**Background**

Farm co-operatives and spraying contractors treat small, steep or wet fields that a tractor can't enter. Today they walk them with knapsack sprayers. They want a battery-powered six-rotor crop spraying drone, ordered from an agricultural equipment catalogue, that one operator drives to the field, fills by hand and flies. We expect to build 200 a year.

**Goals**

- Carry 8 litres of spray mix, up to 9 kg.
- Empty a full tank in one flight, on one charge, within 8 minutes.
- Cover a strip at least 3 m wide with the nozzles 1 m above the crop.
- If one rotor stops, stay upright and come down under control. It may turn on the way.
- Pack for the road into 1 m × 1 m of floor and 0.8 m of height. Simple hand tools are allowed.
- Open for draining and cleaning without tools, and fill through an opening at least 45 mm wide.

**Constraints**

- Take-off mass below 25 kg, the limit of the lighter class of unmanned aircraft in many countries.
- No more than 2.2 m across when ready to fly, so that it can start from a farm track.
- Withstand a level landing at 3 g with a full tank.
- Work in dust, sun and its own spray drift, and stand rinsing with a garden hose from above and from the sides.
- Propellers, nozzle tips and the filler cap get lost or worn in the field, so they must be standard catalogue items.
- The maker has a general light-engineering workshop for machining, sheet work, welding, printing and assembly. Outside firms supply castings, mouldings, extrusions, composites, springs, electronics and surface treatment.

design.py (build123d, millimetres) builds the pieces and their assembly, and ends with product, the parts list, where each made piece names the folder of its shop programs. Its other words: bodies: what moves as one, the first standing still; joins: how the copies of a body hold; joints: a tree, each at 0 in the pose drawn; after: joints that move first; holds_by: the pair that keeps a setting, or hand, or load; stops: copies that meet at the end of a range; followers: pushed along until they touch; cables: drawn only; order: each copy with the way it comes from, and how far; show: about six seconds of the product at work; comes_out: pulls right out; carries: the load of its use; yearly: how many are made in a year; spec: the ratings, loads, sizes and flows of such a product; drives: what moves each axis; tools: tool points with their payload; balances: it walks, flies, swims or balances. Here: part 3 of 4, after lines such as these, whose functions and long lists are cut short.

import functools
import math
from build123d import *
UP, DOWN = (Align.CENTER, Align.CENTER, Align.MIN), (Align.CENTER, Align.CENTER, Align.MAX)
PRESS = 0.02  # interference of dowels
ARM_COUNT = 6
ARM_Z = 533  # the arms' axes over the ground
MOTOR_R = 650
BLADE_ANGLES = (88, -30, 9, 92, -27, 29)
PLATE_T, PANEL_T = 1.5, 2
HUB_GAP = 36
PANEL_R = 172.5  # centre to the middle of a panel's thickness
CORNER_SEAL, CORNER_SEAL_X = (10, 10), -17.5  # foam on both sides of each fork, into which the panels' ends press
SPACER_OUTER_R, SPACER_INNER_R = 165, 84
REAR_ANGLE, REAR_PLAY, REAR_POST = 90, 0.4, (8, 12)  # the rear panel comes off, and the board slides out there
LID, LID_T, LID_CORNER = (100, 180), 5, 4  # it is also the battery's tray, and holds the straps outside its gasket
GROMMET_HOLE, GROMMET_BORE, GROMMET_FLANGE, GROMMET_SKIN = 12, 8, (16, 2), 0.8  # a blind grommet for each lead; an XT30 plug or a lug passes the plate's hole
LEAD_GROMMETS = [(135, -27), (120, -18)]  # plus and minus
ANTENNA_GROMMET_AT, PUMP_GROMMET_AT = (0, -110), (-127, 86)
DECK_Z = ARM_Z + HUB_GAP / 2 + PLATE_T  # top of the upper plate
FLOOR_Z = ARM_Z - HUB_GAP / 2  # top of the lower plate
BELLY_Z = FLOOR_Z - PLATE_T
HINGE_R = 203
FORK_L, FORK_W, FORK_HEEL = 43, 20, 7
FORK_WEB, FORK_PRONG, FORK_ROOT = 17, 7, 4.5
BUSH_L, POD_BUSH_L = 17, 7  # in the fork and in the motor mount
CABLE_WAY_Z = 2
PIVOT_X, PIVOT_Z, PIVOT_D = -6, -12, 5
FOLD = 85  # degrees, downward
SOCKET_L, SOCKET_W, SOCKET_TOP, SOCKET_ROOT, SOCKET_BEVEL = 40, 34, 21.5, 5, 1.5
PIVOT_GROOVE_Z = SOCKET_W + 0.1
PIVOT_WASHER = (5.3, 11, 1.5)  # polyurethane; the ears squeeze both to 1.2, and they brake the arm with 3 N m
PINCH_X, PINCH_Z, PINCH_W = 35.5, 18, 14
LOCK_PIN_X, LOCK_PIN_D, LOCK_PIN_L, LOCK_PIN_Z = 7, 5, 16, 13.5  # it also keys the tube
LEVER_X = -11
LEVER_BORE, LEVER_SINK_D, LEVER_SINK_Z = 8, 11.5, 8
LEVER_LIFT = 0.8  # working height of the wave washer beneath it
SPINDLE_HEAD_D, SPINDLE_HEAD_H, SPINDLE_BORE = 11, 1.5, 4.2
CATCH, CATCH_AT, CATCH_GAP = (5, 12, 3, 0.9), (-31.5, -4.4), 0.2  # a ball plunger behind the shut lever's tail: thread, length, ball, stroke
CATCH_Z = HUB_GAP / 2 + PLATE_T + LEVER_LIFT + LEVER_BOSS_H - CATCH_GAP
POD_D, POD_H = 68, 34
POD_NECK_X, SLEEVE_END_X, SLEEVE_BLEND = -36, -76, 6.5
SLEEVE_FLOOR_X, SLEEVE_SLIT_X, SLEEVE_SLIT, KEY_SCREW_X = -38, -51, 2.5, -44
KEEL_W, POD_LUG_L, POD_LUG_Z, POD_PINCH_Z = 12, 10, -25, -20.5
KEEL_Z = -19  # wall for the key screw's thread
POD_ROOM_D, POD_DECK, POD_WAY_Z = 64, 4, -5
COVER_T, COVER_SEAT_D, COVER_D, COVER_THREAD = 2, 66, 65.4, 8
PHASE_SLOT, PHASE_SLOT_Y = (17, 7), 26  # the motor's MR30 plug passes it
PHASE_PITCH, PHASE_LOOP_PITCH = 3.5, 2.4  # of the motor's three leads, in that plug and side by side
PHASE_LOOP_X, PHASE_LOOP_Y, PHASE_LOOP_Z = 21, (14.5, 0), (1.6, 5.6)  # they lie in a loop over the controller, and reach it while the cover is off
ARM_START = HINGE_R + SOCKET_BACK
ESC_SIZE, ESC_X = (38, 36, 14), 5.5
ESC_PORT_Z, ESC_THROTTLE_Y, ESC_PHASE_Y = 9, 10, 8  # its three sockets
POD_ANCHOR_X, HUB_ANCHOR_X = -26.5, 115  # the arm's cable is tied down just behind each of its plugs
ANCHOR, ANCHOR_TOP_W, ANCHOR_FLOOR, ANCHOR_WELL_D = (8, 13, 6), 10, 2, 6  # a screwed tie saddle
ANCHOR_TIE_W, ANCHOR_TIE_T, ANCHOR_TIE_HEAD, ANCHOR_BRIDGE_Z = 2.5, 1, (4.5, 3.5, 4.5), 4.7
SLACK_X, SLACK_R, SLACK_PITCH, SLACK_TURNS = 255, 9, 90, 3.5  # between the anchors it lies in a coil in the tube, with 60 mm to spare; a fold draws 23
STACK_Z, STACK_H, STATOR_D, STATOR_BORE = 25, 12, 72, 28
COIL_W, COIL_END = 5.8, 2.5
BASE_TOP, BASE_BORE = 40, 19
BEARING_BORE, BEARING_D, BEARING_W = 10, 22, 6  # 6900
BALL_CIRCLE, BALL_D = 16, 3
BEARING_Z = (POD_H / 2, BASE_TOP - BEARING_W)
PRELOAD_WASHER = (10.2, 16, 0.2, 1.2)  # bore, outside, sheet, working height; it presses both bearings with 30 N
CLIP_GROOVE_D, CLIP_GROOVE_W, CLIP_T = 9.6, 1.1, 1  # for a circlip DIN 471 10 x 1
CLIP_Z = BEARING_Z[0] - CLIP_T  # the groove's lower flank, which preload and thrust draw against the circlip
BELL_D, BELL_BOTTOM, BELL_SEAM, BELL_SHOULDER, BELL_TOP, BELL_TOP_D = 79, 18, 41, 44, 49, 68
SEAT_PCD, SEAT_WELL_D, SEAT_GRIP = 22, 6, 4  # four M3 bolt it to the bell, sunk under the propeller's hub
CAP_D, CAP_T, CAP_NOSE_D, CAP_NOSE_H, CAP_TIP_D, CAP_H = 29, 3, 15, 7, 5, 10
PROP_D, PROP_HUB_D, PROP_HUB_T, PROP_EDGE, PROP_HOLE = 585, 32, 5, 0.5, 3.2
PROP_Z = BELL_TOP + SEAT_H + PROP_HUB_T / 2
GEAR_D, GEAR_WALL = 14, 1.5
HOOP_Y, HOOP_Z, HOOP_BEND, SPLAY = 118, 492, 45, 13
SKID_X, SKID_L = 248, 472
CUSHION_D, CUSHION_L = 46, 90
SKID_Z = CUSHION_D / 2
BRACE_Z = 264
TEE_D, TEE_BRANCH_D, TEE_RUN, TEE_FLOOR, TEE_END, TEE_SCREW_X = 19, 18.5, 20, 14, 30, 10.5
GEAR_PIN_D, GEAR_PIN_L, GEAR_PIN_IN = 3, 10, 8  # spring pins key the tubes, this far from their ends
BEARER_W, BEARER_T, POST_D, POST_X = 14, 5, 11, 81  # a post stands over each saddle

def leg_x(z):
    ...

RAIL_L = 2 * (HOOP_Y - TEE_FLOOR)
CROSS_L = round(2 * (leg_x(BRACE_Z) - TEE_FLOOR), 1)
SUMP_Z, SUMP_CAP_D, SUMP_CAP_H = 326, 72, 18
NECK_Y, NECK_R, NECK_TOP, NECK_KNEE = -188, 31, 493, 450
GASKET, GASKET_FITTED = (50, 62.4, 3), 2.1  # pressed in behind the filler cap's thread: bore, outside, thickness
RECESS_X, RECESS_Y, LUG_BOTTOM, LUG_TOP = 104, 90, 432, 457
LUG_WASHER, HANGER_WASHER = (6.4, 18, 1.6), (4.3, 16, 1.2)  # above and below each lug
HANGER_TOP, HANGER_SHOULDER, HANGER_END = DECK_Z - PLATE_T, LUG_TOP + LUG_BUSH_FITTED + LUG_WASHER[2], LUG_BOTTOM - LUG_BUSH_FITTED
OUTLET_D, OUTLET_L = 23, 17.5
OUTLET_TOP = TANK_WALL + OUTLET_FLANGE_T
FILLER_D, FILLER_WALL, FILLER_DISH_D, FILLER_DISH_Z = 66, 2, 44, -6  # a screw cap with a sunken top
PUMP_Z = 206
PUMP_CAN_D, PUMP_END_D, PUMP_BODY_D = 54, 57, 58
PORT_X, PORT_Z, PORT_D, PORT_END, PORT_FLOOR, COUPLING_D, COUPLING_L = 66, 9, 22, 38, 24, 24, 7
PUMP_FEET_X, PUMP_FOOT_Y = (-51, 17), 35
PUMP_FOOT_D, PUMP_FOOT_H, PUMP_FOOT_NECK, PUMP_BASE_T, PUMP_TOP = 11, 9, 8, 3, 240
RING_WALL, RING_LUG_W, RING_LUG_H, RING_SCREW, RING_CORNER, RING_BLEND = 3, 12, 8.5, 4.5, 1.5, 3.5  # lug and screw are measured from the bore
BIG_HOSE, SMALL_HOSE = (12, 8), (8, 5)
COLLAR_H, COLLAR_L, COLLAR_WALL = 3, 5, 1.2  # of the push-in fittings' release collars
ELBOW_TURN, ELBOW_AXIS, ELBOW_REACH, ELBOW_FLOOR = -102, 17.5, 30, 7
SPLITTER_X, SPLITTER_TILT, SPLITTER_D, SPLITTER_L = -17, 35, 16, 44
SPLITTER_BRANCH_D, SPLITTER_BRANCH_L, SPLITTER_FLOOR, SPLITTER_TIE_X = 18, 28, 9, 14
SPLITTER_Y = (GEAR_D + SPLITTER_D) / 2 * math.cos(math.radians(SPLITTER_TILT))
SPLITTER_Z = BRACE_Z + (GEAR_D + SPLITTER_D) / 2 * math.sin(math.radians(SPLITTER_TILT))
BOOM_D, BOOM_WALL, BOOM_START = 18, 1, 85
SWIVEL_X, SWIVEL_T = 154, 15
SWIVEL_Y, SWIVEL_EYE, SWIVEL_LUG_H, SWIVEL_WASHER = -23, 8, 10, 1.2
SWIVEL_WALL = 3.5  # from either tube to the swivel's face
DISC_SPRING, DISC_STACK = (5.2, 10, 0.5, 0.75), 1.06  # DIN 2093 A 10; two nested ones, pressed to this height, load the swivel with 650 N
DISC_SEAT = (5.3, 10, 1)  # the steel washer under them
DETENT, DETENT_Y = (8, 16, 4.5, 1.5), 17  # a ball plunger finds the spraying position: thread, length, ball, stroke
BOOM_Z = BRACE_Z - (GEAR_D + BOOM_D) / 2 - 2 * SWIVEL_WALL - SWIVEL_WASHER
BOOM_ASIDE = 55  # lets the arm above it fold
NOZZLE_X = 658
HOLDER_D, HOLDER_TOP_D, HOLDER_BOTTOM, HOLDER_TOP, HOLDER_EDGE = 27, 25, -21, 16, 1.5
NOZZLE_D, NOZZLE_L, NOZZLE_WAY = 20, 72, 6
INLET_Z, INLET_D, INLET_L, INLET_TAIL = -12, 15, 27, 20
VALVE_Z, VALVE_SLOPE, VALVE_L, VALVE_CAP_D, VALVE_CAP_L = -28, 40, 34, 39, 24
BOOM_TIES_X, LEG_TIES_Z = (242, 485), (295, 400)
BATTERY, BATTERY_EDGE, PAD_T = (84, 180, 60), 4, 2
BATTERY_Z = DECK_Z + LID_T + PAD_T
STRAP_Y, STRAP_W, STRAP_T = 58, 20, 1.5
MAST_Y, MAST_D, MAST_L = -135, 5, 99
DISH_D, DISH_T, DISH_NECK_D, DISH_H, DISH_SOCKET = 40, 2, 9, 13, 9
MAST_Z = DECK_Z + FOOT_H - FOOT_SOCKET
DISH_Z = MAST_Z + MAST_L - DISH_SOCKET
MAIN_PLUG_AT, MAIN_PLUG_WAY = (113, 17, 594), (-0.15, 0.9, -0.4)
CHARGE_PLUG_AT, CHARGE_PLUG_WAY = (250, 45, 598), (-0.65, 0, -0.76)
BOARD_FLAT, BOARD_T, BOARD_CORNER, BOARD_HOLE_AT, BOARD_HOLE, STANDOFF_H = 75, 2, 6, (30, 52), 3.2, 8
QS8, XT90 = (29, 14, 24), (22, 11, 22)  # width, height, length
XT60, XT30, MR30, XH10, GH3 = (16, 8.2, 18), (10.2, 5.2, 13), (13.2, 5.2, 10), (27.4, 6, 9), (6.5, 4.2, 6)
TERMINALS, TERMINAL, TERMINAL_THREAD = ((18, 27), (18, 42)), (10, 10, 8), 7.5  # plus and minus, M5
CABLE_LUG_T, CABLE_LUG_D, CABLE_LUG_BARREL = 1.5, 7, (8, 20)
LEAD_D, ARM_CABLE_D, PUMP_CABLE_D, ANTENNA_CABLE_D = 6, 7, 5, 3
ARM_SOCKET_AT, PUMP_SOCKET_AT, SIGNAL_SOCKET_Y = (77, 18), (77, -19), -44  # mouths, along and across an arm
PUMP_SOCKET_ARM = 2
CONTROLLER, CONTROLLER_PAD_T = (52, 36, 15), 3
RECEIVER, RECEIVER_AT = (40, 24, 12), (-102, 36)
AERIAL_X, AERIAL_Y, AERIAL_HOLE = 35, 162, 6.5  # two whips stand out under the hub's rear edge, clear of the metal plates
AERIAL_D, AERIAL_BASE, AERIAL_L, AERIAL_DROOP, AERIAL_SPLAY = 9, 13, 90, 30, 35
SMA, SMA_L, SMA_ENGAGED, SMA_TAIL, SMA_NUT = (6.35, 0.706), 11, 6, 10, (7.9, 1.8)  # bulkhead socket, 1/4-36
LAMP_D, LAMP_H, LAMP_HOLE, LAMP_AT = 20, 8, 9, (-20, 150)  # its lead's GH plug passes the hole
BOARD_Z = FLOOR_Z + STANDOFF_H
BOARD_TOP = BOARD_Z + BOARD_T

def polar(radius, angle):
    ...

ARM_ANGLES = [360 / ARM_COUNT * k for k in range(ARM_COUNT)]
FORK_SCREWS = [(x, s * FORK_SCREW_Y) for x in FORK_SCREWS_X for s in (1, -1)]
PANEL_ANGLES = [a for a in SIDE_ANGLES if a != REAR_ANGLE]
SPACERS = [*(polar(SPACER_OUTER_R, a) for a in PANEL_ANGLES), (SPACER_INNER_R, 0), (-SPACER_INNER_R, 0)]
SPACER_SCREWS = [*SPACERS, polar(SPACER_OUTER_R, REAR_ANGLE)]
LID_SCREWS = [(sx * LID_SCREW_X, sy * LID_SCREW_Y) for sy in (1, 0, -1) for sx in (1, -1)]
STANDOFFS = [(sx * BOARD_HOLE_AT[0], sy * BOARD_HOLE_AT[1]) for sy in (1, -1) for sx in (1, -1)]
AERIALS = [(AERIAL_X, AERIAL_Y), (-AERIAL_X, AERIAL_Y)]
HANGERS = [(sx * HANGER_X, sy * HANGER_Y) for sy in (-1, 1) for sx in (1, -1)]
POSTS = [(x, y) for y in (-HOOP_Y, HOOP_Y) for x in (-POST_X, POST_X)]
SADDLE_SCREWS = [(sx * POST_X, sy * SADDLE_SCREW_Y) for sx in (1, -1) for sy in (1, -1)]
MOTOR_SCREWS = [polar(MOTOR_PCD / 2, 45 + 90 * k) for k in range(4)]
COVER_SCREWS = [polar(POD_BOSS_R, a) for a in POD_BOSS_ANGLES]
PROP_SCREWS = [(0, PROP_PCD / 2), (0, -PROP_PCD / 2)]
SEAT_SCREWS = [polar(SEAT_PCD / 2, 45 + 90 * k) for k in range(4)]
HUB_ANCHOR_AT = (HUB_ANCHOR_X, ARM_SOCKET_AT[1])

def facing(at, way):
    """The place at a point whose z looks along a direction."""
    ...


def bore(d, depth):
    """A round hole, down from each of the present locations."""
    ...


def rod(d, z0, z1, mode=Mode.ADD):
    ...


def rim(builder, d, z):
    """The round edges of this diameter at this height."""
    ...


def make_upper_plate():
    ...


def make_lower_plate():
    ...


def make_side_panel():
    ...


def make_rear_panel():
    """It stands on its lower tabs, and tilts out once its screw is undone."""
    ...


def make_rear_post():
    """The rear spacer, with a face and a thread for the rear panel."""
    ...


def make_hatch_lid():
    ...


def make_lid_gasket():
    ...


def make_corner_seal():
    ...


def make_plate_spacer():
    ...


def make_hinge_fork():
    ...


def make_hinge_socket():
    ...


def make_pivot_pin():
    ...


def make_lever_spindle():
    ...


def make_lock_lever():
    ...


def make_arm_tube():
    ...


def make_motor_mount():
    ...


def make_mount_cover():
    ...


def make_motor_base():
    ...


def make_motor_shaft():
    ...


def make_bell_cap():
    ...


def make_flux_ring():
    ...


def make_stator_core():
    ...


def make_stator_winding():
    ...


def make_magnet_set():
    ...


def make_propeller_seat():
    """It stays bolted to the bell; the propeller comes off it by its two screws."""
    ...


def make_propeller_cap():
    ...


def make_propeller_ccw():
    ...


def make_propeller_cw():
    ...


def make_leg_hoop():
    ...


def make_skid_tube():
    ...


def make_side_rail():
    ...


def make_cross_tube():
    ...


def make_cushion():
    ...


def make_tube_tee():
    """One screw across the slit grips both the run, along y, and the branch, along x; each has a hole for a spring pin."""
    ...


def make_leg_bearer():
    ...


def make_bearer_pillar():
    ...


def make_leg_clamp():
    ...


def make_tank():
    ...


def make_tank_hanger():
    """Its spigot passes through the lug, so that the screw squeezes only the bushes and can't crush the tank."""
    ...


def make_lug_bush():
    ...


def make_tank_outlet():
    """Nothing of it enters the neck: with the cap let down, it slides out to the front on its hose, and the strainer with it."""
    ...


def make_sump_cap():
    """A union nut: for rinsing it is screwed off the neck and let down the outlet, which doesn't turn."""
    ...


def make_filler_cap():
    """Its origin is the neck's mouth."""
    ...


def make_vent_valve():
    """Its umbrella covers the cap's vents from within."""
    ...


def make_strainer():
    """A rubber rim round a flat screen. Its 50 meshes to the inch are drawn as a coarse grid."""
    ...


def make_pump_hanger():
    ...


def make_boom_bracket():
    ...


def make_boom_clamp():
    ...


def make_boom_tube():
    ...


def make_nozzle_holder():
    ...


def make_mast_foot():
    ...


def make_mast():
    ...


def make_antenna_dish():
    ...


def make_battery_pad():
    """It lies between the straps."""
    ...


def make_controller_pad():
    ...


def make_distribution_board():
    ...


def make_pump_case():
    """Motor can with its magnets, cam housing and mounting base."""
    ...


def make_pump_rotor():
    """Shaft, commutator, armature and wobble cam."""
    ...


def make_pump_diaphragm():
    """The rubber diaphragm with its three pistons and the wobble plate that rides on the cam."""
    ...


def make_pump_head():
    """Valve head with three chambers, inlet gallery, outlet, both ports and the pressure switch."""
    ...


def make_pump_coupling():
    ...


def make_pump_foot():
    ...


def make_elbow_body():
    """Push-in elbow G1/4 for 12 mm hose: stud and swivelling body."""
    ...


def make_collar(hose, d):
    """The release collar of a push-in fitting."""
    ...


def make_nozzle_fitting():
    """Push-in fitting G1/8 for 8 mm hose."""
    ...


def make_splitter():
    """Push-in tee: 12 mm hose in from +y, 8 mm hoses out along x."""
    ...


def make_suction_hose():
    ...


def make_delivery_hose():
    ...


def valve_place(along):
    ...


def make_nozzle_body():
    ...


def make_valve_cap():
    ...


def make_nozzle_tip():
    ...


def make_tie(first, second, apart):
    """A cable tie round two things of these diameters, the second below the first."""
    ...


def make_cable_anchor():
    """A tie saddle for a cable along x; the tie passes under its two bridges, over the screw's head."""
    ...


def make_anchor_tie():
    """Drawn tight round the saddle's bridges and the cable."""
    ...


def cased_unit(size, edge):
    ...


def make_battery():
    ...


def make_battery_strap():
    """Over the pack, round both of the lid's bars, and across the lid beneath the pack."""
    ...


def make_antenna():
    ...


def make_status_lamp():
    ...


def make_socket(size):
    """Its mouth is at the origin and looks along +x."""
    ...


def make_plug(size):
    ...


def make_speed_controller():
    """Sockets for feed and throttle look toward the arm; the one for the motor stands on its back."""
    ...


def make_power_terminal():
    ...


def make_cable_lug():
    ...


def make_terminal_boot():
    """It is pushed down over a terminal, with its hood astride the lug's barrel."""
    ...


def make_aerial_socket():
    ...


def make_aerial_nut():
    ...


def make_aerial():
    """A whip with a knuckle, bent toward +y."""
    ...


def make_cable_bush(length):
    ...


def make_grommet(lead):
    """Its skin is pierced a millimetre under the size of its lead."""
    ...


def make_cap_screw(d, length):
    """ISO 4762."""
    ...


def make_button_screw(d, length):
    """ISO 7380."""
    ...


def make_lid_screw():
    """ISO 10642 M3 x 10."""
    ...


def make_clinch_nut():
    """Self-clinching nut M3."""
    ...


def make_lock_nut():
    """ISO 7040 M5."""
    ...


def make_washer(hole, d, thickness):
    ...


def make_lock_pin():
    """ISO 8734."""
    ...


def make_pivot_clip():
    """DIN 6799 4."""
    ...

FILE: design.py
def make_shaft_circlip():
    """DIN 471 10 x 1."""
    inner = CLIP_GROOVE_D / 2
    with BuildPart() as clip:
        with BuildSketch():
            with Locations((0, 0.36)):
                Circle(inner + 1.44)
            with Locations((0, -0.6 * inner)):
                Rectangle(8.4, 2 * inner, align=(Align.CENTER, Align.MAX))
            Circle(inner + 3.3, mode=Mode.INTERSECT)
            Circle(inner, mode=Mode.SUBTRACT)
            Rectangle(2.4, 2 * inner, align=(Align.CENTER, Align.MAX), mode=Mode.SUBTRACT)
            with Locations((-2.7, -6), (2.7, -6)):
                Circle(0.75, mode=Mode.SUBTRACT)
        extrude(amount=CLIP_T)
    return clip.part


def make_bearing_inner():
    with BuildPart() as ring:
        rod(13.8, 0, BEARING_W)
        with Locations((0, 0, BEARING_W / 2)):
            Torus(BALL_CIRCLE / 2, BALL_D / 2 + 0.04, mode=Mode.SUBTRACT)
        Hole(BEARING_BORE / 2)
        chamfer(rim(ring, BEARING_BORE, 0) + rim(ring, BEARING_BORE, BEARING_W), 0.3)
    return ring.part


def make_bearing_outer():
    """With its balls and shields."""
    with BuildPart() as ring:
        rod(BEARING_D, 0, BEARING_W)
        chamfer(ring.edges().filter_by(GeomType.CIRCLE), 0.3)
        rod(18.4, 0, 0.3, Mode.SUBTRACT)
        rod(18.4, BEARING_W - 0.3, BEARING_W, Mode.SUBTRACT)
        Hole(13.9 / 2)
        with Locations((0, 0, BEARING_W / 2)):
            Torus(BALL_CIRCLE / 2, BALL_D / 2)
    return ring.part


def make_standoff():
    with BuildPart() as standoff:
        with BuildSketch():
            RegularPolygon(5.5 / 2, 6, major_radius=False)
            Circle(3 / 2, mode=Mode.SUBTRACT)
        extrude(amount=STANDOFF_H)
    return standoff.part


def make_plunger_body(d, length, ball, stroke):
    """A ball plunger's threaded sleeve; its nose is at the origin."""
    lip = 0.06 * ball
    with BuildPart() as body:
        rod(d, -length, 0)
        chamfer(body.edges().filter_by(GeomType.CIRCLE), 0.08 * d)
        bore(2 * math.sqrt((ball / 2) ** 2 - (ball / 2 - stroke - lip) ** 2) + 0.04, lip)  # rolled in, keeps the ball
        rod(ball + 0.1, -lip - 0.6 * length, -lip, Mode.SUBTRACT)  # room for the spring
        with Locations((0, 0, -length)):
            Box(d, 0.15 * d, stroke, align=UP, mode=Mode.SUBTRACT)
    return body.part


def make_plunger_ball(ball, stroke):
    with BuildPart() as nose:
        with Locations((0, 0, stroke - ball / 2)):
            Sphere(ball / 2)
    return nose.part


def make_disc_spring():
    """DIN 2093, unloaded."""
    hole, d, thickness, height = DISC_SPRING
    with BuildPart() as disc:
        with BuildSketch(Plane.XZ):
            Polygon((d / 2, 0), (d / 2, thickness), (hole / 2, height), (hole / 2, height - thickness), align=None)
        revolve(axis=Axis.Z)
    return disc.part


def make_preload_washer():
    """Three waves, at its working height."""
    hole, d, thickness, height = PRELOAD_WASHER
    wave = (height - thickness) / 2
    rims = [Edge.make_spline([(*polar(radius, a), wave + polar(wave, 3 * a)[0]) for a in range(0, 360, 10)], periodic=True) for radius in (hole / 2, d / 2)]
    with BuildPart() as washer:
        extrude(Face.make_surface_from_curves(*rims), amount=thickness, dir=(0, 0, 1))
    return washer.part


def make_gear_pin():
    """ISO 8752, as it lies in its hole; its outer end is at the origin."""
    with BuildPart() as pin:
        rod(GEAR_PIN_D + PRESS, -GEAR_PIN_L, 0)
        chamfer(pin.edges().filter_by(GeomType.CIRCLE), 0.3)
        Hole(GEAR_PIN_D / 2 - 0.6)
        Box(GEAR_PIN_D, 0.3, GEAR_PIN_L, align=(Align.MIN, Align.CENTER, Align.MAX), mode=Mode.SUBTRACT)
    return pin.part


# ---------------------------------------------------------------- where the pieces stand

FLIP = Rot(180, 0, 0)
TO_X, TO_Y, TO_MINUS_X = Rot(0, 90, 0), Rot(-90, 0, 0), Rot(0, -90, 0)  # each turns z that way
SIDES = (1, -1)  # right, left
ARMS = [Rot(0, 0, a) * Pos(0, 0, ARM_Z) for a in ARM_ANGLES]
HINGES = [arm * Pos(HINGE_R, 0, 0) for arm in ARMS]
PIVOTS = [hinge * Pos(PIVOT_X, 0, PIVOT_Z) * TO_Y for hinge in HINGES]
PANEL = Plane((PANEL_R - PANEL_T / 2, 0, ARM_Z), (0, 1, 0), (1, 0, 0)).location
LEVERS = [hinge * Pos(LEVER_X, 0, HUB_GAP / 2 + PLATE_T + LEVER_LIFT) for hinge in HINGES]
CATCHES = [hinge * Pos(*CATCH_AT, CATCH_Z) for hinge in HINGES]
PODS = [arm * Pos(MOTOR_R, 0, 0) for arm in ARMS]
ESCS = [pod * Pos(ESC_X, 0, COVER_T - POD_H / 2) for pod in PODS]
ESC_PORTS = [*(Pos(-ESC_SIZE[0] / 2, y, ESC_PORT_Z) * Rot(0, 0, 180) for y in (0, ESC_THROTTLE_Y)), Pos(-ESC_X, ESC_PHASE_Y, ESC_SIZE[2] + MR30[1] / 2) * Rot(0, 0, 90)]
HUB_ANCHORS = [arm * Pos(*HUB_ANCHOR_AT, -HUB_GAP / 2) for arm in ARMS]
POD_ANCHORS = [pod * Pos(POD_ANCHOR_X, 0, COVER_T - POD_H / 2) for pod in PODS]
ROTORS = [pod * Rot(0, 0, blade - a) for pod, blade, a in zip(PODS, BLADE_ANGLES, ARM_ANGLES)]
SILVER, BLACK = ROTORS[0::2], ROTORS[1::2]  # silver seats turn anticlockwise from above, black ones clockwise
HOOPS = [Pos(0, -HOOP_Y, HOOP_Z), Pos(0, HOOP_Y, HOOP_Z) * Rot(0, 0, 180)]
RAILS = [Pos(s * leg_x(BRACE_Z), 0, BRACE_Z) * Rot(0, 0, 90 + 90 * s) * Pos(0, -RAIL_L / 2, 0) * TO_Y for s in SIDES]
LEG_COS, LEG_SIN = polar(1, SPLAY)
LEGS = [(s, y) for y in (-HOOP_Y, HOOP_Y) for s in SIDES]

TEES = [
    *[Plane((s * SKID_X, y, SKID_Z), (-s * LEG_SIN, 0, LEG_COS), (s * LEG_COS, 0, LEG_SIN)).location for s, y in LEGS],
    *[Plane((s * leg_x(BRACE_Z), y, BRACE_Z), (0, -y, 0), (s * LEG_COS, 0, LEG_SIN)).location for s, y in LEGS],
    *[Plane((s * leg_x(BRACE_Z), 0, BRACE_Z), (-s, 0, 0), (0, 0, 1)).location for s in SIDES]]
TEE_PINS = RUN_PIN, BRANCH_PIN = Pos(-TEE_D / 2, 0, 0) * TO_MINUS_X, Pos(TEE_FLOOR + GEAR_PIN_IN, 0, TEE_BRANCH_D / 2)
GEAR_PINS = [  # place, the piece that holds the pin, and the tube that it keys. The skids and the rails' ends are only clamped, so that they take up the tolerances
    *[(hoop * Pos(0, 0, GEAR_D / 2 + BEARER_T), f"Leg bearer-{n}", f"Leg hoop-{n}") for n, hoop in enumerate(HOOPS, 1)],
    *[(TEES[k] * (BRANCH_PIN if k < 4 else RUN_PIN), f"Tube tee-{k + 1}", f"Leg hoop-{k // 2 % 2 + 1}") for k in range(8)],
    *[(TEES[7 + n] * pin, f"Tube tee-{8 + n}", keyed) for n in (1, 2) for pin, keyed in ((RUN_PIN, f"Side rail-{n}"), (BRANCH_PIN, "Cross tube-1"))]]
FILLER = Pos(0, NECK_Y, NECK_TOP)
PUMP = Pos(0, 0, PUMP_Z)
PUMP_HANGERS = [Pos(x, 0, BRACE_Z) * Rot(0, 0, 180) for x in PUMP_FEET_X]
PUMP_FEET = [Pos(x, s * PUMP_FOOT_Y, PUMP_TOP - PUMP_FOOT_H) for x in PUMP_FEET_X for s in SIDES]
ELBOW = Pos(0, 0, SUMP_Z - OUTLET_L) * Rot(0, 0, ELBOW_TURN) * FLIP
SPLITTER = Pos(SPLITTER_X, SPLITTER_Y, SPLITTER_Z)
BOOMS = [Rot(0, 0, a) * Pos(0, 0, BOOM_Z) for a in (0, 180)]
BRACKETS = [boom * Pos(SWIVEL_X, 0, BRACE_Z - BOOM_Z) for boom in BOOMS]
BOOM_CLAMPS = [boom * Pos(SWIVEL_X, 0, 0) * FLIP for boom in BOOMS]
SWIVELS = [boom * Pos(SWIVEL_X, SWIVEL_Y, BOOM_D / 2 + SWIVEL_WALL) for boom in BOOMS]
DETENTS = [swivel * Pos(0, DETENT_Y - SWIVEL_Y, SWIVEL_WASHER / 2) * FLIP for swivel in SWIVELS]
DISC_Z = SWIVEL_WASHER + SWIVEL_LUG_H + DISC_SEAT[2]
NOZZLES = [boom * Pos(NOZZLE_X, 0, HOLDER_BOTTOM) for boom in BOOMS]
INLETS = [nozzle * Pos(-INLET_L, 0, INLET_Z) * TO_MINUS_X for nozzle in NOZZLES]
LEG_TIES = [Plane((-leg_x(z), HOOP_Y, z), (LEG_COS, 0, -LEG_SIN), (LEG_SIN, 0, LEG_COS)).location for z in LEG_TIES_Z]
ARM_SOCKETS = [Rot(0, 0, a) * Pos(*ARM_SOCKET_AT, BOARD_TOP + XT60[1] / 2) for a in ARM_ANGLES]
CABLE_LUGS = [Pos(x, y, BOARD_TOP + TERMINAL[2]) for x, y in TERMINALS]
PUMP_SOCKET = Rot(0, 0, ARM_ANGLES[PUMP_SOCKET_ARM]) * Pos(*PUMP_SOCKET_AT, BOARD_TOP + XT30[1] / 2)
SIGNAL_SOCKET = Pos(0, SIGNAL_SOCKET_Y, BOARD_TOP + XH10[1] / 2) * Rot(0, 0, 90)
MAIN_PLUG = Plane(MAIN_PLUG_AT, MAIN_PLUG_WAY, Vector(MAIN_PLUG_WAY).cross(Vector(1, 0, 0))).location
CHARGE_PLUG = Plane(CHARGE_PLUG_AT, CHARGE_PLUG_WAY, (0, 1, 0)).location
CONTROLLER_Z = BOARD_TOP + CONTROLLER_PAD_T


def ring_screw(d):
    return Pos(0, RING_LUG_W / 2, d / 2 + RING_SCREW) * TO_Y


def at(places, piece, offset=Location()):
    return [place * offset * piece for place in places]


def spots(points, z, turn=Location()):
    return [Pos(x, y, z) * turn for x, y in points]


def each(places, offsets):
    return [place * offset for place in places for offset in offsets]


if __name__ == "__main__":
    seat, cap = make_propeller_seat(), make_propeller_cap()
    fork_screws = spots(FORK_SCREWS, HUB_GAP / 2 + PLATE_T) + spots(FORK_SCREWS, -HUB_GAP / 2 - PLATE_T, FLIP)
    assembly = Compound(children=[
        Pos(0, 0, BELLY_Z) * make_lower_plate(),  # Lower plate-1
        Pos(0, 0, DECK_Z - PLATE_T) * make_upper_plate(),  # Upper plate-1
        *at([Rot(0, 0, a) for a in PANEL_ANGLES], make_side_panel(), PANEL),  # Side panel
        Rot(0, 0, REAR_ANGLE) * PANEL * make_rear_panel(),  # Rear panel-1
        Pos(0, SPACER_OUTER_R, FLOOR_Z) * make_rear_post(),  # Rear post-1
        Pos(0, PANEL_R + PANEL_T / 2, ARM_Z) * TO_Y * make_button_screw(3, 8),  # Panel screw-1
        Pos(0, 0, DECK_Z) * make_hatch_lid(),  # Hatch lid-1
        Pos(0, 0, DECK_Z) * make_lid_gasket(),  # Lid gasket-1
        *at(spots(LID_SCREWS, DECK_Z - PLATE_T, FLIP), make_clinch_nut()),  # Lid nut
        *at(spots(LID_SCREWS, DECK_Z + LID_T), make_lid_screw()),  # Lid screw
        *at(spots(SPACERS, FLOOR_Z), make_plate_spacer()),  # Plate spacer
        *at(spots(SPACER_SCREWS, DECK_Z) + spots(SPACER_SCREWS, BELLY_Z, FLIP), make_button_screw(3, 8)),  # Spacer screw
        *at(HINGES, make_hinge_fork()),  # Hinge fork
        *at(each(HINGES, fork_screws), make_button_screw(3, 8)),  # Fork screw
        *at(each(HINGES, [Pos(CORNER_SEAL_X, s * (FORK_W + CORNER_SEAL[1]) / 2, 0) for s in SIDES]), make_corner_seal()),  # Corner seal
        *at(HINGES, make_hinge_socket()),  # Hinge socket
        *at(HINGES, make_cap_screw(3, 14), Pos(PINCH_X, PINCH_W / 2, PINCH_Z) * TO_Y),  # Socket screw
        *at(PIVOTS, make_pivot_pin(), Pos(0, 0, -SOCKET_W / 2)),  # Pivot pin
        *at(PIVOTS, make_pivot_clip(), Pos(0, 0, PIVOT_GROOVE_Z - SOCKET_W / 2 + 0.05) * Rot(0, 0, 180)),  # Pivot clip
        *at(each(PIVOTS, [Pos(0, 0, FORK_W / 2), Pos(0, 0, -FORK_W / 2) * FLIP]), make_washer(*PIVOT_WASHER)),  # Pivot washer
        *at(HINGES, make_lock_pin(), Pos(LOCK_PIN_X, 0, LOCK_PIN_Z)),  # Lock pin
        *at(LEVERS, make_lock_lever()),  # Lock lever
        *at(LEVERS, make_washer(8.4, 16, 0.5), Pos(0, 0, -LEVER_LIFT)),  # Lever wave washer
        *at(LEVERS, make_lever_spindle(), Pos(0, 0, LEVER_SINK_Z) * FLIP),  # Lever spindle
        *at(LEVERS, make_button_screw(4, 20), Pos(0, 0, LEVER_SINK_Z + SPINDLE_HEAD_H)),  # Lever screw
        *at(CATCHES, make_plunger_body(*CATCH)),  # Catch plunger
        *at(CATCHES, make_plunger_ball(*CATCH[2:])),  # Catch ball
        *at(ARMS, make_arm_tube(), Pos(ARM_START, 0, 0)),  # Arm tube
        *at(PODS, make_motor_mount()),  # Motor mount
        *at(PODS, make_cap_screw(3, 12), Pos(SLEEVE_END_X + POD_LUG_L / 2, KEEL_W / 2, POD_PINCH_Z) * TO_Y),  # Mount screw
        *at(PODS, make_button_screw(3, 6), Pos(KEY_SCREW_X, 0, KEEL_Z) * FLIP),  # Key screw
        *at(HINGES, make_cable_bush(BUSH_L), Pos(0, 0, CABLE_WAY_Z) * TO_X),  # Cable bush
        *at(PODS, make_cable_bush(POD_BUSH_L), Pos(SLEEVE_FLOOR_X, 0, POD_WAY_Z) * TO_MINUS_X),  # Mount bush
        *at(PODS, make_mount_cover(), Pos(0, 0, -POD_H / 2)),  # Mount cover
        *at(each(PODS, spots(COVER_SCREWS, -POD_H / 2, FLIP)), make_button_screw(3, 8)),  # Cover screw
        *at(ESCS, make_speed_controller()),  # Speed controller
        *at(ESCS, make_plug(XT30), ESC_PORTS[0]),  # Feed plug
        *at(ESCS, make_plug(GH3), ESC_PORTS[1]),  # Throttle plug
        *at(ESCS, make_plug(MR30), ESC_PORTS[2]),  # Phase plug
        *at(HUB_ANCHORS + POD_ANCHORS, make_cable_anchor()),  # Cable anchor
        *at(HUB_ANCHORS + POD_ANCHORS, make_button_screw(3, 5), Pos(0, 0, ANCHOR_FLOOR)),  # Anchor screw
        *at(HUB_ANCHORS + POD_ANCHORS, make_anchor_tie()),  # Anchor tie
        *at(PODS, make_motor_base()),  # Motor base
        *at(each(PODS, spots(MOTOR_SCREWS, POD_H / 2 - POD_DECK, FLIP)), make_cap_screw(4, 10)),  # Motor screw
        *at(PODS, make_stator_core(), Pos(0, 0, STACK_Z)),  # Stator core
        *at(PODS, make_stator_winding(), Pos(0, 0, STACK_Z)),  # Stator winding
        *at(each(PODS, [Pos(0, 0, z) for z in BEARING_Z]), make_bearing_outer()),  # Bearing outer ring
        *at(each(ROTORS, [Pos(0, 0, z) for z in BEARING_Z]), make_bearing_inner()),  # Bearing inner ring
        *at(ROTORS, make_motor_shaft()),  # Motor shaft
        *at(ROTORS, make_preload_washer(), Pos(0, 0, BASE_TOP)),  # Preload washer
        *at(ROTORS, make_shaft_circlip(), Pos(0, 0, CLIP_Z)),  # Shaft circlip
        *at(ROTORS, make_bell_cap()),  # Bell cap
        *at(ROTORS, make_flux_ring()),  # Flux ring
        *at(ROTORS, make_magnet_set(), Pos(0, 0, STACK_Z)),  # Magnet set
        *at(SILVER, seat, Pos(0, 0, BELL_TOP)),  # Silver propeller seat
        *at(BLACK, seat, Pos(0, 0, BELL_TOP)),  # Black propeller seat
        *at(each(ROTORS, spots(SEAT_SCREWS, BELL_TOP + SEAT_GRIP)), make_cap_screw(3, 10)),  # Seat screw
        *at(SILVER, make_propeller_ccw(), Pos(0, 0, PROP_Z)),  # Propeller CCW
        *at(BLACK, make_propeller_cw(), Pos(0, 0, PROP_Z)),  # Propeller CW
        *at(SILVER, cap, Pos(0, 0, PROP_Z + PROP_HUB_T / 2)),  # Silver propeller cap
        *at(BLACK, cap, Pos(0, 0, PROP_Z + PROP_HUB_T / 2)),  # Black propeller cap
        *at(each(ROTORS, spots(PROP_SCREWS, PROP_Z + PROP_HUB_T / 2 + CAP_T)), make_button_screw(3, 16)),  # Propeller screw
        *at(HOOPS, make_leg_hoop()),  # Leg hoop
        *at(HOOPS, make_leg_bearer(), Pos(0, 0, GEAR_D / 2)),  # Leg bearer
        *at(spots(POSTS, FLOOR_Z), make_bearer_pillar()),  # Bearer pillar
        *at(spots(POSTS, DECK_Z), make_cap_screw(4, 50)),  # Bearer screw
        *at(each(HOOPS, [Pos(s * POST_X, 0, 0) for s in SIDES]), make_leg_clamp()),  # Leg clamp
        *at(each(HOOPS, spots(SADDLE_SCREWS, GEAR_D / 2 + BEARER_T)), make_cap_screw(3, 12)),  # Leg clamp screw
        *at(TEES, make_tube_tee()),  # Tube tee
        *at(TEES, make_button_screw(3, 16), Pos(TEE_SCREW_X, 0, TEE_D / 2)),  # Tee screw
        *at([place for place, _, _ in GEAR_PINS], make_gear_pin()),  # Gear pin
        *at([Pos(s * SKID_X, -SKID_L / 2, SKID_Z) for s in SIDES], make_skid_tube(), TO_Y),  # Skid tube
        *at([Pos(s * SKID_X, y, SKID_Z) for y in (-SKID_L / 2, SKID_L / 2 - CUSHION_L) for s in SIDES], make_cushion(), TO_Y),  # Cushion
        *at(RAILS, make_side_rail()),  # Side rail
        Pos(-CROSS_L / 2, 0, BRACE_Z) * TO_X * make_cross_tube(),  # Cross tube-1
        make_tank(),  # Tank-1
        *at(spots(HANGERS, HANGER_END), make_tank_hanger()),  # Tank hanger
        *at(spots(HANGERS, DECK_Z) + spots(HANGERS, HANGER_END - HANGER_WASHER[2], FLIP), make_button_screw(4, 8)),  # Hanger screw
        *at(spots(HANGERS, HANGER_END, FLIP), make_washer(*HANGER_WASHER)),  # Hanger washer
        *at(spots(HANGERS, HANGER_SHOULDER, FLIP), make_washer(*LUG_WASHER)),  # Lug washer
        *at(spots(HANGERS, LUG_TOP) + spots(HANGERS, LUG_BOTTOM, FLIP), make_lug_bush()),  # Lug bush
        FILLER * make_filler_cap(),  # Filler cap-1
        FILLER * Pos(0, 0, FILLER_DISH_Z) * make_vent_valve(),  # Vent valve-1
        Pos(0, 0, SUMP_Z) * make_sump_cap(),  # Sump cap-1
        FILLER * Pos(0, 0, GASKET_FITTED) * FLIP * make_washer(*GASKET),  # Cap gasket-1
        Pos(0, 0, SUMP_Z) * make_tank_outlet(),  # Tank outlet-1
        Pos(0, 0, SUMP_Z + OUTLET_TOP) * make_strainer(),  # Strainer-1
        ELBOW * make_elbow_body(),  # Outlet elbow-1
        ELBOW * Pos(ELBOW_REACH - COLLAR_H, 0, ELBOW_AXIS) * TO_X * make_collar(BIG_HOSE[0], 21),  # Elbow collar-1
        make_suction_hose(),  # Suction hose-1
        make_delivery_hose(),  # Delivery hose-1
        *at(PUMP_HANGERS, make_pump_hanger()),  # Pump hanger
        *at(PUMP_HANGERS + BRACKETS, make_cap_screw(3, 12), ring_screw(GEAR_D)),  # Ring screw
        PUMP * make_pump_case(),  # Pump case-1
        PUMP * make_pump_rotor(),  # Pump rotor-1
        PUMP * make_pump_diaphragm(),  # Pump diaphragm-1
        PUMP * make_pump_head(),  # Pump head-1
        *at([PUMP * facing((PORT_X, s * PORT_END, PORT_Z), (0, s, 0)) for s in (-1, 1)], make_pump_coupling()),  # Pump coupling
        *at(PUMP_FEET, make_pump_foot()),  # Pump foot
        *at(PUMP_FEET, make_washer(4.3, 12, 1), FLIP),  # Pump washer
        *at(PUMP_FEET, make_button_screw(4, 16), Pos(0, 0, -1) * FLIP),  # Pump screw
        SPLITTER * make_splitter(),  # Hose tee-1
        *at([SPLITTER * facing((s * (SPLITTER_L / 2 - 3), 0, 0), (s, 0, 0)) for s in SIDES], make_collar(SMALL_HOSE[0], 13)),  # Tee collar
        *at([Pos(SPLITTER_X + s * SPLITTER_TIE_X, SPLITTER_Y, SPLITTER_Z) for s in SIDES], make_tie(SPLITTER_D, GEAR_D, (SPLITTER_D + GEAR_D) / 2), Rot(SPLITTER_TILT, 0, 0) * TO_X),  # Tee tie
        *at(BRACKETS, make_boom_bracket()),  # Boom bracket
        *at(BOOM_CLAMPS, make_boom_clamp()),  # Boom clamp
        *at(BOOM_CLAMPS, make_cap_screw(3, 12), ring_screw(BOOM_D)),  # Boom clamp screw
        *at(SWIVELS, make_cap_screw(5, 35), Pos(0, 0, DISC_Z + DISC_STACK)),  # Swivel bolt
        *at(SWIVELS, make_washer(*DISC_SEAT), Pos(0, 0, DISC_Z - DISC_SEAT[2])),  # Spring seat
        *at(each(SWIVELS, [Pos(0, 0, DISC_Z), Pos(0, 0, DISC_Z + DISC_SPRING[2])]), make_disc_spring()),  # Disc spring
        *at(DETENTS, make_plunger_body(*DETENT)),  # Detent plunger
        *at(DETENTS, make_plunger_ball(*DETENT[2:])),  # Detent ball
        *at(each(SWIVELS, [Pos(0, 0, 0), Pos(0, 0, -SWIVEL_LUG_H - SWIVEL_WASHER)]), make_washer(5.3, 15, SWIVEL_WASHER)),  # Swivel washer
        *at(SWIVELS, make_lock_nut(), Pos(0, 0, -SWIVEL_LUG_H - SWIVEL_WASHER) * FLIP),  # Swivel nut
        *at(BOOMS, make_boom_tube(), Pos(BOOM_START, 0, 0)),  # Boom tube
        *at(BOOMS, make_nozzle_holder(), Pos(NOZZLE_X, 0, 0)),  # Nozzle holder
        *at(BOOMS, make_button_screw(4, 12), Pos(NOZZLE_X, 0, HOLDER_TOP)),  # Holder screw
        *at(NOZZLES, make_nozzle_body()),  # Nozzle body
        *at(NOZZLES, make_valve_cap(), valve_place(VALVE_L)),  # Anti-drip cap
        *at(NOZZLES, make_nozzle_tip(), Pos(0, 0, -NOZZLE_L)),  # Nozzle tip
        *at(INLETS, make_nozzle_fitting()),  # Nozzle fitting
        *at(INLETS, make_collar(SMALL_HOSE[0], 14), Pos(0, 0, 18.5)),  # Fitting collar
        *at(each(BOOMS, [Pos(x, 0, 0) * Plane.YZ.location for x in BOOM_TIES_X]), make_tie(BOOM_D, SMALL_HOSE[0], (BOOM_D + SMALL_HOSE[0]) / 2)),  # Boom tie
        *at(LEG_TIES, make_tie(GEAR_D, PUMP_CABLE_D, (GEAR_D + PUMP_CABLE_D) / 2)),  # Leg tie
        *at(spots(STANDOFFS, FLOOR_Z), make_standoff()),  # Board standoff
        *at(spots(STANDOFFS, BOARD_TOP) + spots(STANDOFFS, BELLY_Z, FLIP), make_button_screw(3, 5)),  # Board screw
        Pos(0, 0, BOARD_Z) * make_distribution_board(),  # Distribution board-1
        *at(ARM_SOCKETS, make_socket(XT60)),  # Arm socket
        *at(ARM_SOCKETS, make_plug(XT60)),  # Arm plug
        *at(spots(TERMINALS, BOARD_TOP), make_power_terminal()),  # Power terminal
        *at(CABLE_LUGS, make_cable_lug()),  # Cable lug
        *at(CABLE_LUGS, make_button_screw(5, 8), Pos(0, 0, CABLE_LUG_T)),  # Terminal screw
        *at(spots(TERMINALS, BOARD_TOP), make_terminal_boot()),  # Terminal boot
        MAIN_PLUG * make_socket(QS8),  # Power socket-1
        MAIN_PLUG * make_plug(QS8),  # Power plug-1
        CHARGE_PLUG * make_plug(XT90),  # Charge plug-1
        PUMP_SOCKET * make_socket(XT30),  # Pump socket-1
        PUMP_SOCKET * make_plug(XT30),  # Pump plug-1
        SIGNAL_SOCKET * make_socket(XH10),  # Signal socket-1
        SIGNAL_SOCKET * make_plug(XH10),  # Signal plug-1
        Pos(0, 0, BOARD_TOP) * make_controller_pad(),  # Controller pad-1
        Pos(0, 0, CONTROLLER_Z) * cased_unit(CONTROLLER, 2),  # Flight controller-1
        Pos(*RECEIVER_AT, FLOOR_Z) * cased_unit(RECEIVER, 2),  # Radio receiver-1
        *at(spots(AERIALS, FLOOR_Z), make_aerial_socket()),  # Aerial socket
        *at(spots(AERIALS, BELLY_Z, FLIP), make_aerial_nut()),  # Aerial nut
        *at([Pos(x, y, FLOOR_Z - SMA_L + SMA_ENGAGED) * Rot(0, 0, -s * AERIAL_SPLAY) for s, (x, y) in zip(SIDES, AERIALS)], make_aerial()),  # Aerial
        Pos(*LAMP_AT, BELLY_Z) * make_status_lamp(),  # Status lamp-1
        *at(spots(LEAD_GROMMETS, DECK_Z), make_grommet(LEAD_D)),  # Lead grommet
        Pos(*ANTENNA_GROMMET_AT, DECK_Z) * make_grommet(ANTENNA_CABLE_D),  # Cable grommet-1
        Pos(*PUMP_GROMMET_AT, BELLY_Z) * FLIP * make_grommet(PUMP_CABLE_D),  # Pump grommet-1
        Pos(0, MAST_Y, DECK_Z) * make_mast_foot(),  # Mast foot-1
        Pos(0, MAST_Y, DECK_Z - PLATE_T) * FLIP * make_button_screw(4, 8),  # Mast screw-1
        Pos(0, MAST_Y, MAST_Z) * make_mast(),  # Mast-1
        Pos(0, MAST_Y, DISH_Z) * make_antenna_dish(),  # Antenna dish-1
        Pos(0, MAST_Y, DISH_Z + DISH_H) * make_antenna(),  # Antenna-1
        Pos(0, 0, DECK_Z + LID_T) * make_battery_pad(),  # Battery pad-1
        Pos(0, 0, BATTERY_Z) * make_battery(),  # Battery-1
        *at([Pos(0, s * STRAP_Y, DECK_Z) for s in SIDES], make_battery_strap()),  # Battery strap
    ])


# ---------------------------------------------------------------- the product

ALUMINIUM, STRONG_ALUMINIUM, LAMINATE, HARD_STAINLESS = "aluminium 6061-T6", "aluminium 7075-T6", "phenolic laminate", "stainless steel 420"
BLACK_ALU, RED_ALU, BRIGHT_ALU, CARBON, YELLOW = "black anodised", "red anodised", "aluminium", "#26272b plastic", "#f2b632 plastic"
MOTOR_SET = "frameless outrunner motor set 7212, 130 KV, 24 slots, 28 poles, 50 V 30 A, 2.1 N m peak"
PUMP_UNIT = "diaphragm pump on a DC motor 48 V 45 W for 12 cells, 3000 rpm, 2 l/min, 4 bar, with pressure switch, sleeved rubber feet and 12 mm push-in ports"
NOZZLE_UNIT = "spray nozzle with anti-drip valve and flat-fan tip 110-015, inlet G1/8, stud M10"
ELBOW_UNIT, FITTING_UNIT = "swivel elbow for liquids, push-in for 12 mm hose, stud G1/4 with O-ring, 10 bar", "straight brass connector for liquids, push-in for 8 mm hose, stud G1/8 with O-ring, 10 bar"
TEE_UNIT, TIE = "push-in reducing tee 8-12-8, 10 bar", "cable tie 3.6 x 200, nylon, 180 N"
GROMMET, RED_WIRE = "rubber grommet, blind, for a 12 mm hole, 12 x 8, 1.5 mm panel", "#e8482c rubber"
PROPELLER = "carbon fibre propeller 23 x 8.8, {}, balanced to G6.3, 8 mm bore H7, two M3 on 22"
CARBON_FIBRE, FILLER_UNIT = "carbon fibre composite", "vented screw cap 63-400 for agrochemicals, with umbrella valve"
CATCH_UNIT, DETENT_UNIT = "ball plunger M5 x 12, slot, stainless steel, 6 to 12 N", "ball plunger M8 x 16, slot, stainless steel, 15 to 30 N"
CAP_TURNS = 3 * 360  # until either cap is off its thread
NUMBERS = range(1, ARM_COUNT + 1)


def made(folder, material, finish):
    return {"folder": folder, "material": material, "finish": finish}


def bought(name, material, finish, grams, **more):
    return {"bought": name, "material": material, "finish": finish, "grams": grams, **more}


def screw(name, finish="blackened stainless steel"):
    return {"bought": name, "finish": finish}


def thread(male, size, start, end):
    return {"male": male, "d": size[0], "pitch": size[1], "from": start, "to": end}


def some(piece, first, last=None):
    return [f"{piece}-{n}" for n in range(first, (last or first) + 1)]


def of(n, piece, count=1):
    """The copies of a piece that belong to the nth arm, leg frame or boom."""
    return some(piece, (n - 1) * count + 1, n * count)


def ones(n, *pieces):
    return [f"{piece}-{n}" for piece in pieces]


def handed(n):
    """Seat, propeller and cap of the nth rotor."""
    colour, hand = ("Silver", "CCW") if n % 2 else ("Black", "CW")
    return ones((n + 1) // 2, f"{colour} propeller seat", f"Propeller {hand}", f"{colour} propeller cap")


def across(n):
    """The turn that lays the nth propeller across its arm, clear of the ground when that is folded."""
    return (ARM_ANGLES[n - 1] - BLADE_ANGLES[n - 1]) % 180 - 90


def folding(arms, boom):
    return [{"move": {**{f"lock {n}": 90 * (n in arms) for n in NUMBERS}, f"swivel {boom}": BOOM_ASIDE, f"swivel {3 - boom}": 0}, "seconds": 0.4},
            {"move": {f"fold {n}": FOLD for n in arms}, "seconds": 0.7}, {"move": {f"fold {n}": 0 for n in arms}, "seconds": 0.6}]


def point(place, *local):
    return [round(v, 2) for v in (place * Pos(*local or (0, 0, 0))).position]


def way(place, *local):
    return [round(v, 5) for v in ((place * Pos(*local)).position - place.position).normalized()]


def put(copies, origin=None, travel=40, **more):
    return {"put": [copies] if isinstance(copies, str) else copies, **({"from": list(origin), "travel": travel} if origin else {}), **more}


def run(body, place, *points):
    """Points of a cable, each with its direction, given in the coordinates of a place."""
    return [[body, point(place, *p), way(place, *d)] for p, d in points]


def cable(d, finish, through):
    return {"d": d, "finish": finish, "through": through}


ABOVE, BELOW, FRONT, REAR, RIGHT, LEFT = (0, 0, 1), (0, 0, -1), (0, -1, 0), (0, 1, 0), (1, 0, 0), (-1, 0, 0)
HERE = Location()

def phase_lead(n, k):
    """From the speed controller's plug, once round a loop and up through the pod's deck to the winding."""
    (far, near), (low, high), x, back = PHASE_LOOP_Y, PHASE_LOOP_Z, k * PHASE_PITCH, PHASE_LOOP_X - k * PHASE_LOOP_PITCH
    radius, rise = (back - x) / 2, POD_H / 2 - high
    loop = [((x + radius, far + radius, low), RIGHT), ((back, far, low), FRONT), ((back, near, high), FRONT),
            ((x + radius, near - radius, high), LEFT), ((x, near, high), REAR), ((x, PHASE_SLOT_Y - rise, high), REAR)]
    up = [((x, PHASE_SLOT_Y, z), ABOVE) for z in (POD_H / 2, STACK_Z - COIL_END - 0.5)]
    return run(f"arm {n}", ESCS[n - 1] * ESC_PORTS[2], ((MR30[2] * 2 / 3, -x, 0), RIGHT)) + run(f"arm {n}", PODS[n - 1], *loop, *up)


def arm_cables(n):
    """Power and signal from the board to the speed controller, tied down at both ends, with a coil in the tube that pays out for folding; then the three phases."""
    arm, pod, socket = ARMS[n - 1], PODS[n - 1], ARM_SOCKETS[n - 1]
    supply, throttle = (ESCS[n - 1] * port for port in ESC_PORTS[:2])
    tied, lead = ((0, 0, ESC_PORT_Z), RIGHT), SLACK_PITCH / (2 * math.pi)
    coil = [((SLACK_X + SLACK_PITCH * a / 360, *polar(SLACK_R, a + 90)), (lead, *polar(SLACK_R, a + 180))) for a in range(0, round(360 * SLACK_TURNS) + 1, 90)]
    feed = run("frame", socket, ((XT60[2] * 2 / 3, 0, 0), RIGHT)) + run("frame", HUB_ANCHORS[n - 1], tied)
    feed += run("frame", arm, ((143, 20, -4), (1, -0.2, 0.25)), *[((HINGE_R - x, 0, CABLE_WAY_Z), RIGHT) for x in (FORK_WEB, FORK_WEB / 2)])
    feed += run(f"arm {n}", arm, ((HINGE_R + 12, 0, CABLE_WAY_Z), RIGHT), *coil)
    feed += run(f"arm {n}", pod, ((SLEEVE_FLOOR_X, 0, POD_WAY_Z), RIGHT)) + run(f"arm {n}", POD_ANCHORS[n - 1], tied) + run(f"arm {n}", supply, ((XT30[2] * 2 / 3, 0, 0), LEFT))
    signal = run(f"arm {n}", POD_ANCHORS[n - 1], ((ANCHOR_TIE_W, ARM_CABLE_D / 2, ESC_PORT_Z), (1, 1, 0))) + run(f"arm {n}", throttle, ((GH3[2] * 2 / 3, 0, 0), LEFT))
    phases = [phase_lead(n, k) for k in (-1, 0, 1)]
    return [cable(ARM_CABLE_D, "black rubber", feed), cable(1.2, "white rubber", signal), *(cable(2.2, colour, phase) for colour, phase in zip((RED_WIRE, "#e8c020 rubber", "#2050c0 rubber"), phases))]


def boom_hose(n):
    """The 8 mm hose from the tee, past the swivel and along the boom's underside to the nozzle."""
    side, boom, under = SIDES[n - 1], BOOMS[n - 1], -(BOOM_D + SMALL_HOSE[0]) / 2
    through = run("frame", SPLITTER, ((side * SPLITTER_L / 2, 0, 0), (side, 0, 0)))
    through += run("frame", HERE, ((side * 78, SPLITTER_Y + 8, BRACE_Z - 4), (side, 0.25, -0.3)), ((side * 150, 46, 236), (side, 0, -0.3)))
    through += run(f"boom {n}", boom, *[((x, 0, under), RIGHT) for x in BOOM_TIES_X])
    through += run(f"boom {n}", INLETS[n - 1], ((0, 0, 21.5), BELOW))
    return cable(SMALL_HOSE[0], "#d8d6d0 plastic", through)


def power_leads(side, colour):
    """One pole of the frame's lead, of the battery's lead and of its charging lead, which is tucked under a strap for flight."""
    pole, (x, y), rear, low = side * QS8[0] / 4, LEAD_GROMMETS[SIDES.index(side)], BATTERY[1] / 2, DECK_Z + 4
    frame = run("frame", MAIN_PLUG, ((-QS8[2], pole, 0), LEFT))
    frame += run("frame", HERE, ((x - 1, -31, 595), (0.35, -0.5, -1)), ((x, y, DECK_Z + GROMMET_SKIN), BELOW), ((112, -5 - side * 11, FLOOR_Z + 17), (-2 - side, 2.4 - side * 0.8, 0)))
    frame += run("frame", CABLE_LUGS[SIDES.index(side)], ((50, 0, 8), LEFT), ((CABLE_LUG_BARREL[1], 0, CABLE_LUG_D / 2), LEFT))
    pack = run("frame", MAIN_PLUG, ((QS8[2] * 2 / 3, pole, 0), RIGHT))
    pack += run("frame", HERE, ((100 + side * 4, 78, low + 4), (-0.4, 1, -0.1)), ((40, rear + 36 + side * 4, low + 3), LEFT), ((-side * 5, rear, BATTERY_Z + 6), FRONT))
    charge = run("frame", CHARGE_PLUG, ((XT90[2] * 2 / 3, -side * XT90[0] / 6, 0), RIGHT))
    charge += run("frame", HERE, ((195, 48 + side * 2.5, low), (-1, 0.1, -0.1)), ((125, 96 + side * 3, low + 6), (-1, 1, 0.2)), ((55, rear + 22 + side * 2.5, low + 10), LEFT), ((24 - side * 3, rear, BATTERY_Z + 6), FRONT))
    return [cable(LEAD_D, colour, frame), cable(LEAD_D, colour, pack), cable(4, colour, charge)]


def pump_cable():
    beside = -(GEAR_D + PUMP_CABLE_D) / 2
    through = run("frame", PUMP_SOCKET, ((XT30[2] * 2 / 3, 0, 0), RIGHT))
    through += run("frame", HERE, ((-60, 106, FLOOR_Z + 27), (-1, -0.1, 0)), ((-105, 90, FLOOR_Z + 26), (-1, -0.3, -0.3)), ((*PUMP_GROMMET_AT, BELLY_Z - GROMMET_SKIN), BELOW))
    through += run("frame", HERE, ((-leg_x(LUG_TOP), HOOP_Y + beside, LUG_TOP), (-LEG_SIN, 0, -LEG_COS)))
    through += [p for tie in LEG_TIES[::-1] for p in run("frame", tie, ((0, beside, 0), BELOW))]
    through += run("frame", HERE, ((-180, 75, 277), (0.2, -1, 0)), ((-178, 15, 280), (0.1, -1, 0)), ((-150, -20, 280), (1, -0.2, -0.2)), ((-100, -10, 258), (1, 0.2, -0.2)), ((-70, 0, PUMP_Z + PUMP_CAN_D / 2), BELOW))
    return cable(PUMP_CABLE_D, "black rubber", through)


def signal_cables():
    port, face = CONTROLLER_Z + CONTROLLER[2] / 2, CONTROLLER[1] / 2
    antenna = run("frame", HERE, ((0, MAST_Y + 22, DISH_Z + DISH_H), BELOW), ((0, MAST_Y + 5, 615), BELOW), ((*ANTENNA_GROMMET_AT, DECK_Z + GROMMET_SKIN), BELOW))
    antenna += run("frame", HERE, ((6, -95, FLOOR_Z + 10), (0.4, 1, 0)), ((14, -60, port + 3), (0.1, 1, 0.1)), ((18, -face, port + 3), REAR))  # it dips, so that a drop runs off before the controller
    ribbon = run("frame", SIGNAL_SOCKET, ((XH10[2] * 2 / 3, 0, 0), RIGHT)) + run("frame", HERE, ((0, -face, port - 3), REAR))
    receiver = run("frame", HERE, ((*RECEIVER_AT, FLOOR_Z + RECEIVER[2]), ABOVE), ((-70, 22, port + 7), (1, -0.5, 0)), ((-CONTROLLER[0] / 2, 8, port + 3), RIGHT))
    lamp = run("frame", HERE, ((*LAMP_AT, BELLY_Z), ABOVE), ((-10, 125, port + 6), (0.3, -1, 0.1)), ((8, 45, port + 7), FRONT), ((8, face, port + 3), FRONT))
    return [cable(ANTENNA_CABLE_D, "black rubber", antenna), cable(4, "#909090 rubber", ribbon), cable(2.5, "black rubber", receiver), cable(2.5, "black rubber", lamp)]


def aerial_lead(side):
    """A coaxial lead from the receiver, along the hub's floor, to an aerial's socket."""
    (x, y), low = RECEIVER_AT, FLOOR_Z + 4
    return cable(1.8, "#b08860 plastic", run(
        "frame", HERE, ((x + side * 6, y + RECEIVER[1] / 2, low), REAR), ((-66 + side * 2, 78 - side * 3, low), (1, 0.6, 0)), ((side * 25 - 15, 125, low), (1, 1, 0.2)),
        ((side * AERIAL_X - 2, AERIAL_Y - 10, FLOOR_Z + 2 * SMA_TAIL), REAR), ((side * AERIAL_X, AERIAL_Y, FLOOR_Z + SMA_TAIL), BELOW)))


def arm_steps(n):
    """A motor, and then its arm, built on the bench and pinned to the fork. The cable is drawn out from the hub, small plugs first, and only then is the pod shut.
    The bell is balanced to G6.3 with putty in its room."""
    out, side, back, inward = (way(ARMS[n - 1], *to) for to in (RIGHT, REAR, FRONT, LEFT))
    rings = list(zip(of(n, "Bearing outer ring", 2), of(n, "Bearing inner ring", 2)))
    washers, pod = of(n, "Pivot washer", 2), ARM_COUNT + n
    return [
        {"group": f"bell {n}", "steps": [
            put(f"Bell cap-{n}"), put(f"Motor shaft-{n}", ABOVE), put(handed(n)[0], ABOVE), put(of(n, "Seat screw", 4), ABOVE), put(f"Flux ring-{n}", BELOW), put(f"Magnet set-{n}", BELOW)]},
        {"group": f"motor {n}", "steps": [
            put(f"Motor base-{n}"), put(list(rings[0]), BELOW), put(list(rings[1]), ABOVE), put(ones(n, "Stator core", "Stator winding"), ABOVE),
            put(f"Preload washer-{n}", ABOVE), put(f"@bell {n}", ABOVE), put(f"Shaft circlip-{n}", BELOW)]},
        {"group": f"mount {n}", "steps": [put(f"Motor mount-{n}"), put(f"Mount bush-{n}", inward, 60)]},
        {"group": f"arm {n}", "steps": [
            put(f"Hinge socket-{n}"), put(f"Arm tube-{n}", out, 50), put(f"Lock pin-{n}", ABOVE), put(f"Socket screw-{n}", side),
            put(f"@mount {n}", out, 50), put(f"Key screw-{n}", BELOW), put(f"Mount screw-{n}", side),
            put(f"@motor {n}", ABOVE), put(of(n, "Motor screw", 4), BELOW, 50)]},
        put(f"Cable bush-{n}", out), put(washers[0], side, 10), put(washers[1], back, 10),
        put(f"@arm {n}", out), put(f"Pivot pin-{n}", back), put(f"Pivot clip-{n}", (out[0] * 0.01, out[1] * 0.01, -1), 20),
        {"group": f"cover {n}", "steps": [
            put(f"Mount cover-{n}"), put(f"Cable anchor-{pod}", ABOVE), put(f"Anchor screw-{pod}", ABOVE), put(f"Speed controller-{n}", ABOVE),
            put(ones(n, "Feed plug", "Throttle plug"), inward, 10), put(f"Phase plug-{n}", side, 10), put(f"Anchor tie-{pod}", in_place="tied")]},
        put(f"@cover {n}", BELOW), put(of(n, "Cover screw", 3), BELOW)]


def propeller_steps(n):
    _, propeller, cap = handed(n)
    return [put(propeller, ABOVE), put(cap, ABOVE), put(of(n, "Propeller screw", 2), ABOVE)]


def pinning(*holders):
    """The spring pins of these pieces, each driven in along its axis."""
    return [put(f"Gear pin-{k}", way(place, *ABOVE), 20) for k, (place, holder, _) in enumerate(GEAR_PINS, 1) if holder in holders]


def leg_frame(n):
    clamps = [put(of(n, "Leg clamp", 2), BELOW), put(of(n, "Leg clamp screw", 4), ABOVE)]
    steps = [put(f"Leg hoop-{n}"), put(f"Leg bearer-{n}", ABOVE), *pinning(f"Leg bearer-{n}"), *clamps]
    for k, side in enumerate(SIDES, 2 * n - 1):
        down = (side * LEG_SIN, 0, -LEG_COS)
        steps += [put(f"Tube tee-{k + 4}", down, 270), put(f"Tube tee-{k}", down), *pinning(f"Tube tee-{k + 4}", f"Tube tee-{k}")]
    return {"group": f"leg frame {n}", "steps": steps}


def boom_steps(n):
    out = way(BOOMS[n - 1], *RIGHT)
    washers = of(n, "Swivel washer", 2)
    return [
        {"group": f"boom {n}", "steps": [
            put(f"Boom tube-{n}"), put(f"Boom clamp-{n}", [-v for v in out], 90), put(f"Boom clamp screw-{n}", way(BOOM_CLAMPS[n - 1], *REAR)),
            put(f"Nozzle holder-{n}", out), put(f"Holder screw-{n}", ABOVE), put(ones(n, "Nozzle body", "Anti-drip cap", "Nozzle tip"), BELOW),
            put(ones(n, "Nozzle fitting", "Fitting collar"), [-v for v in out]), put(of(n, "Boom tie", 2), in_place="tied")]},
        put(f"@boom {n}", out, 200), put(washers[0], out, 15), *[put(copy, ABOVE) for copy in (f"Spring seat-{n}", *of(n, "Disc spring", 2), f"Swivel bolt-{n}")],
        put(washers[1], BELOW), put(f"Swivel nut-{n}", BELOW), put(ones(n, "Detent plunger", "Detent ball"), ABOVE)]


PUMP_PARTS = [*ones(1, "Pump case", "Pump rotor", "Pump diaphragm", "Pump head"), *some("Pump coupling", 1, 2), *some("Pump foot", 1, 4)]
DECK_GROMMETS = ["Cable grommet-1", *some("Lead grommet", 1, 2)]
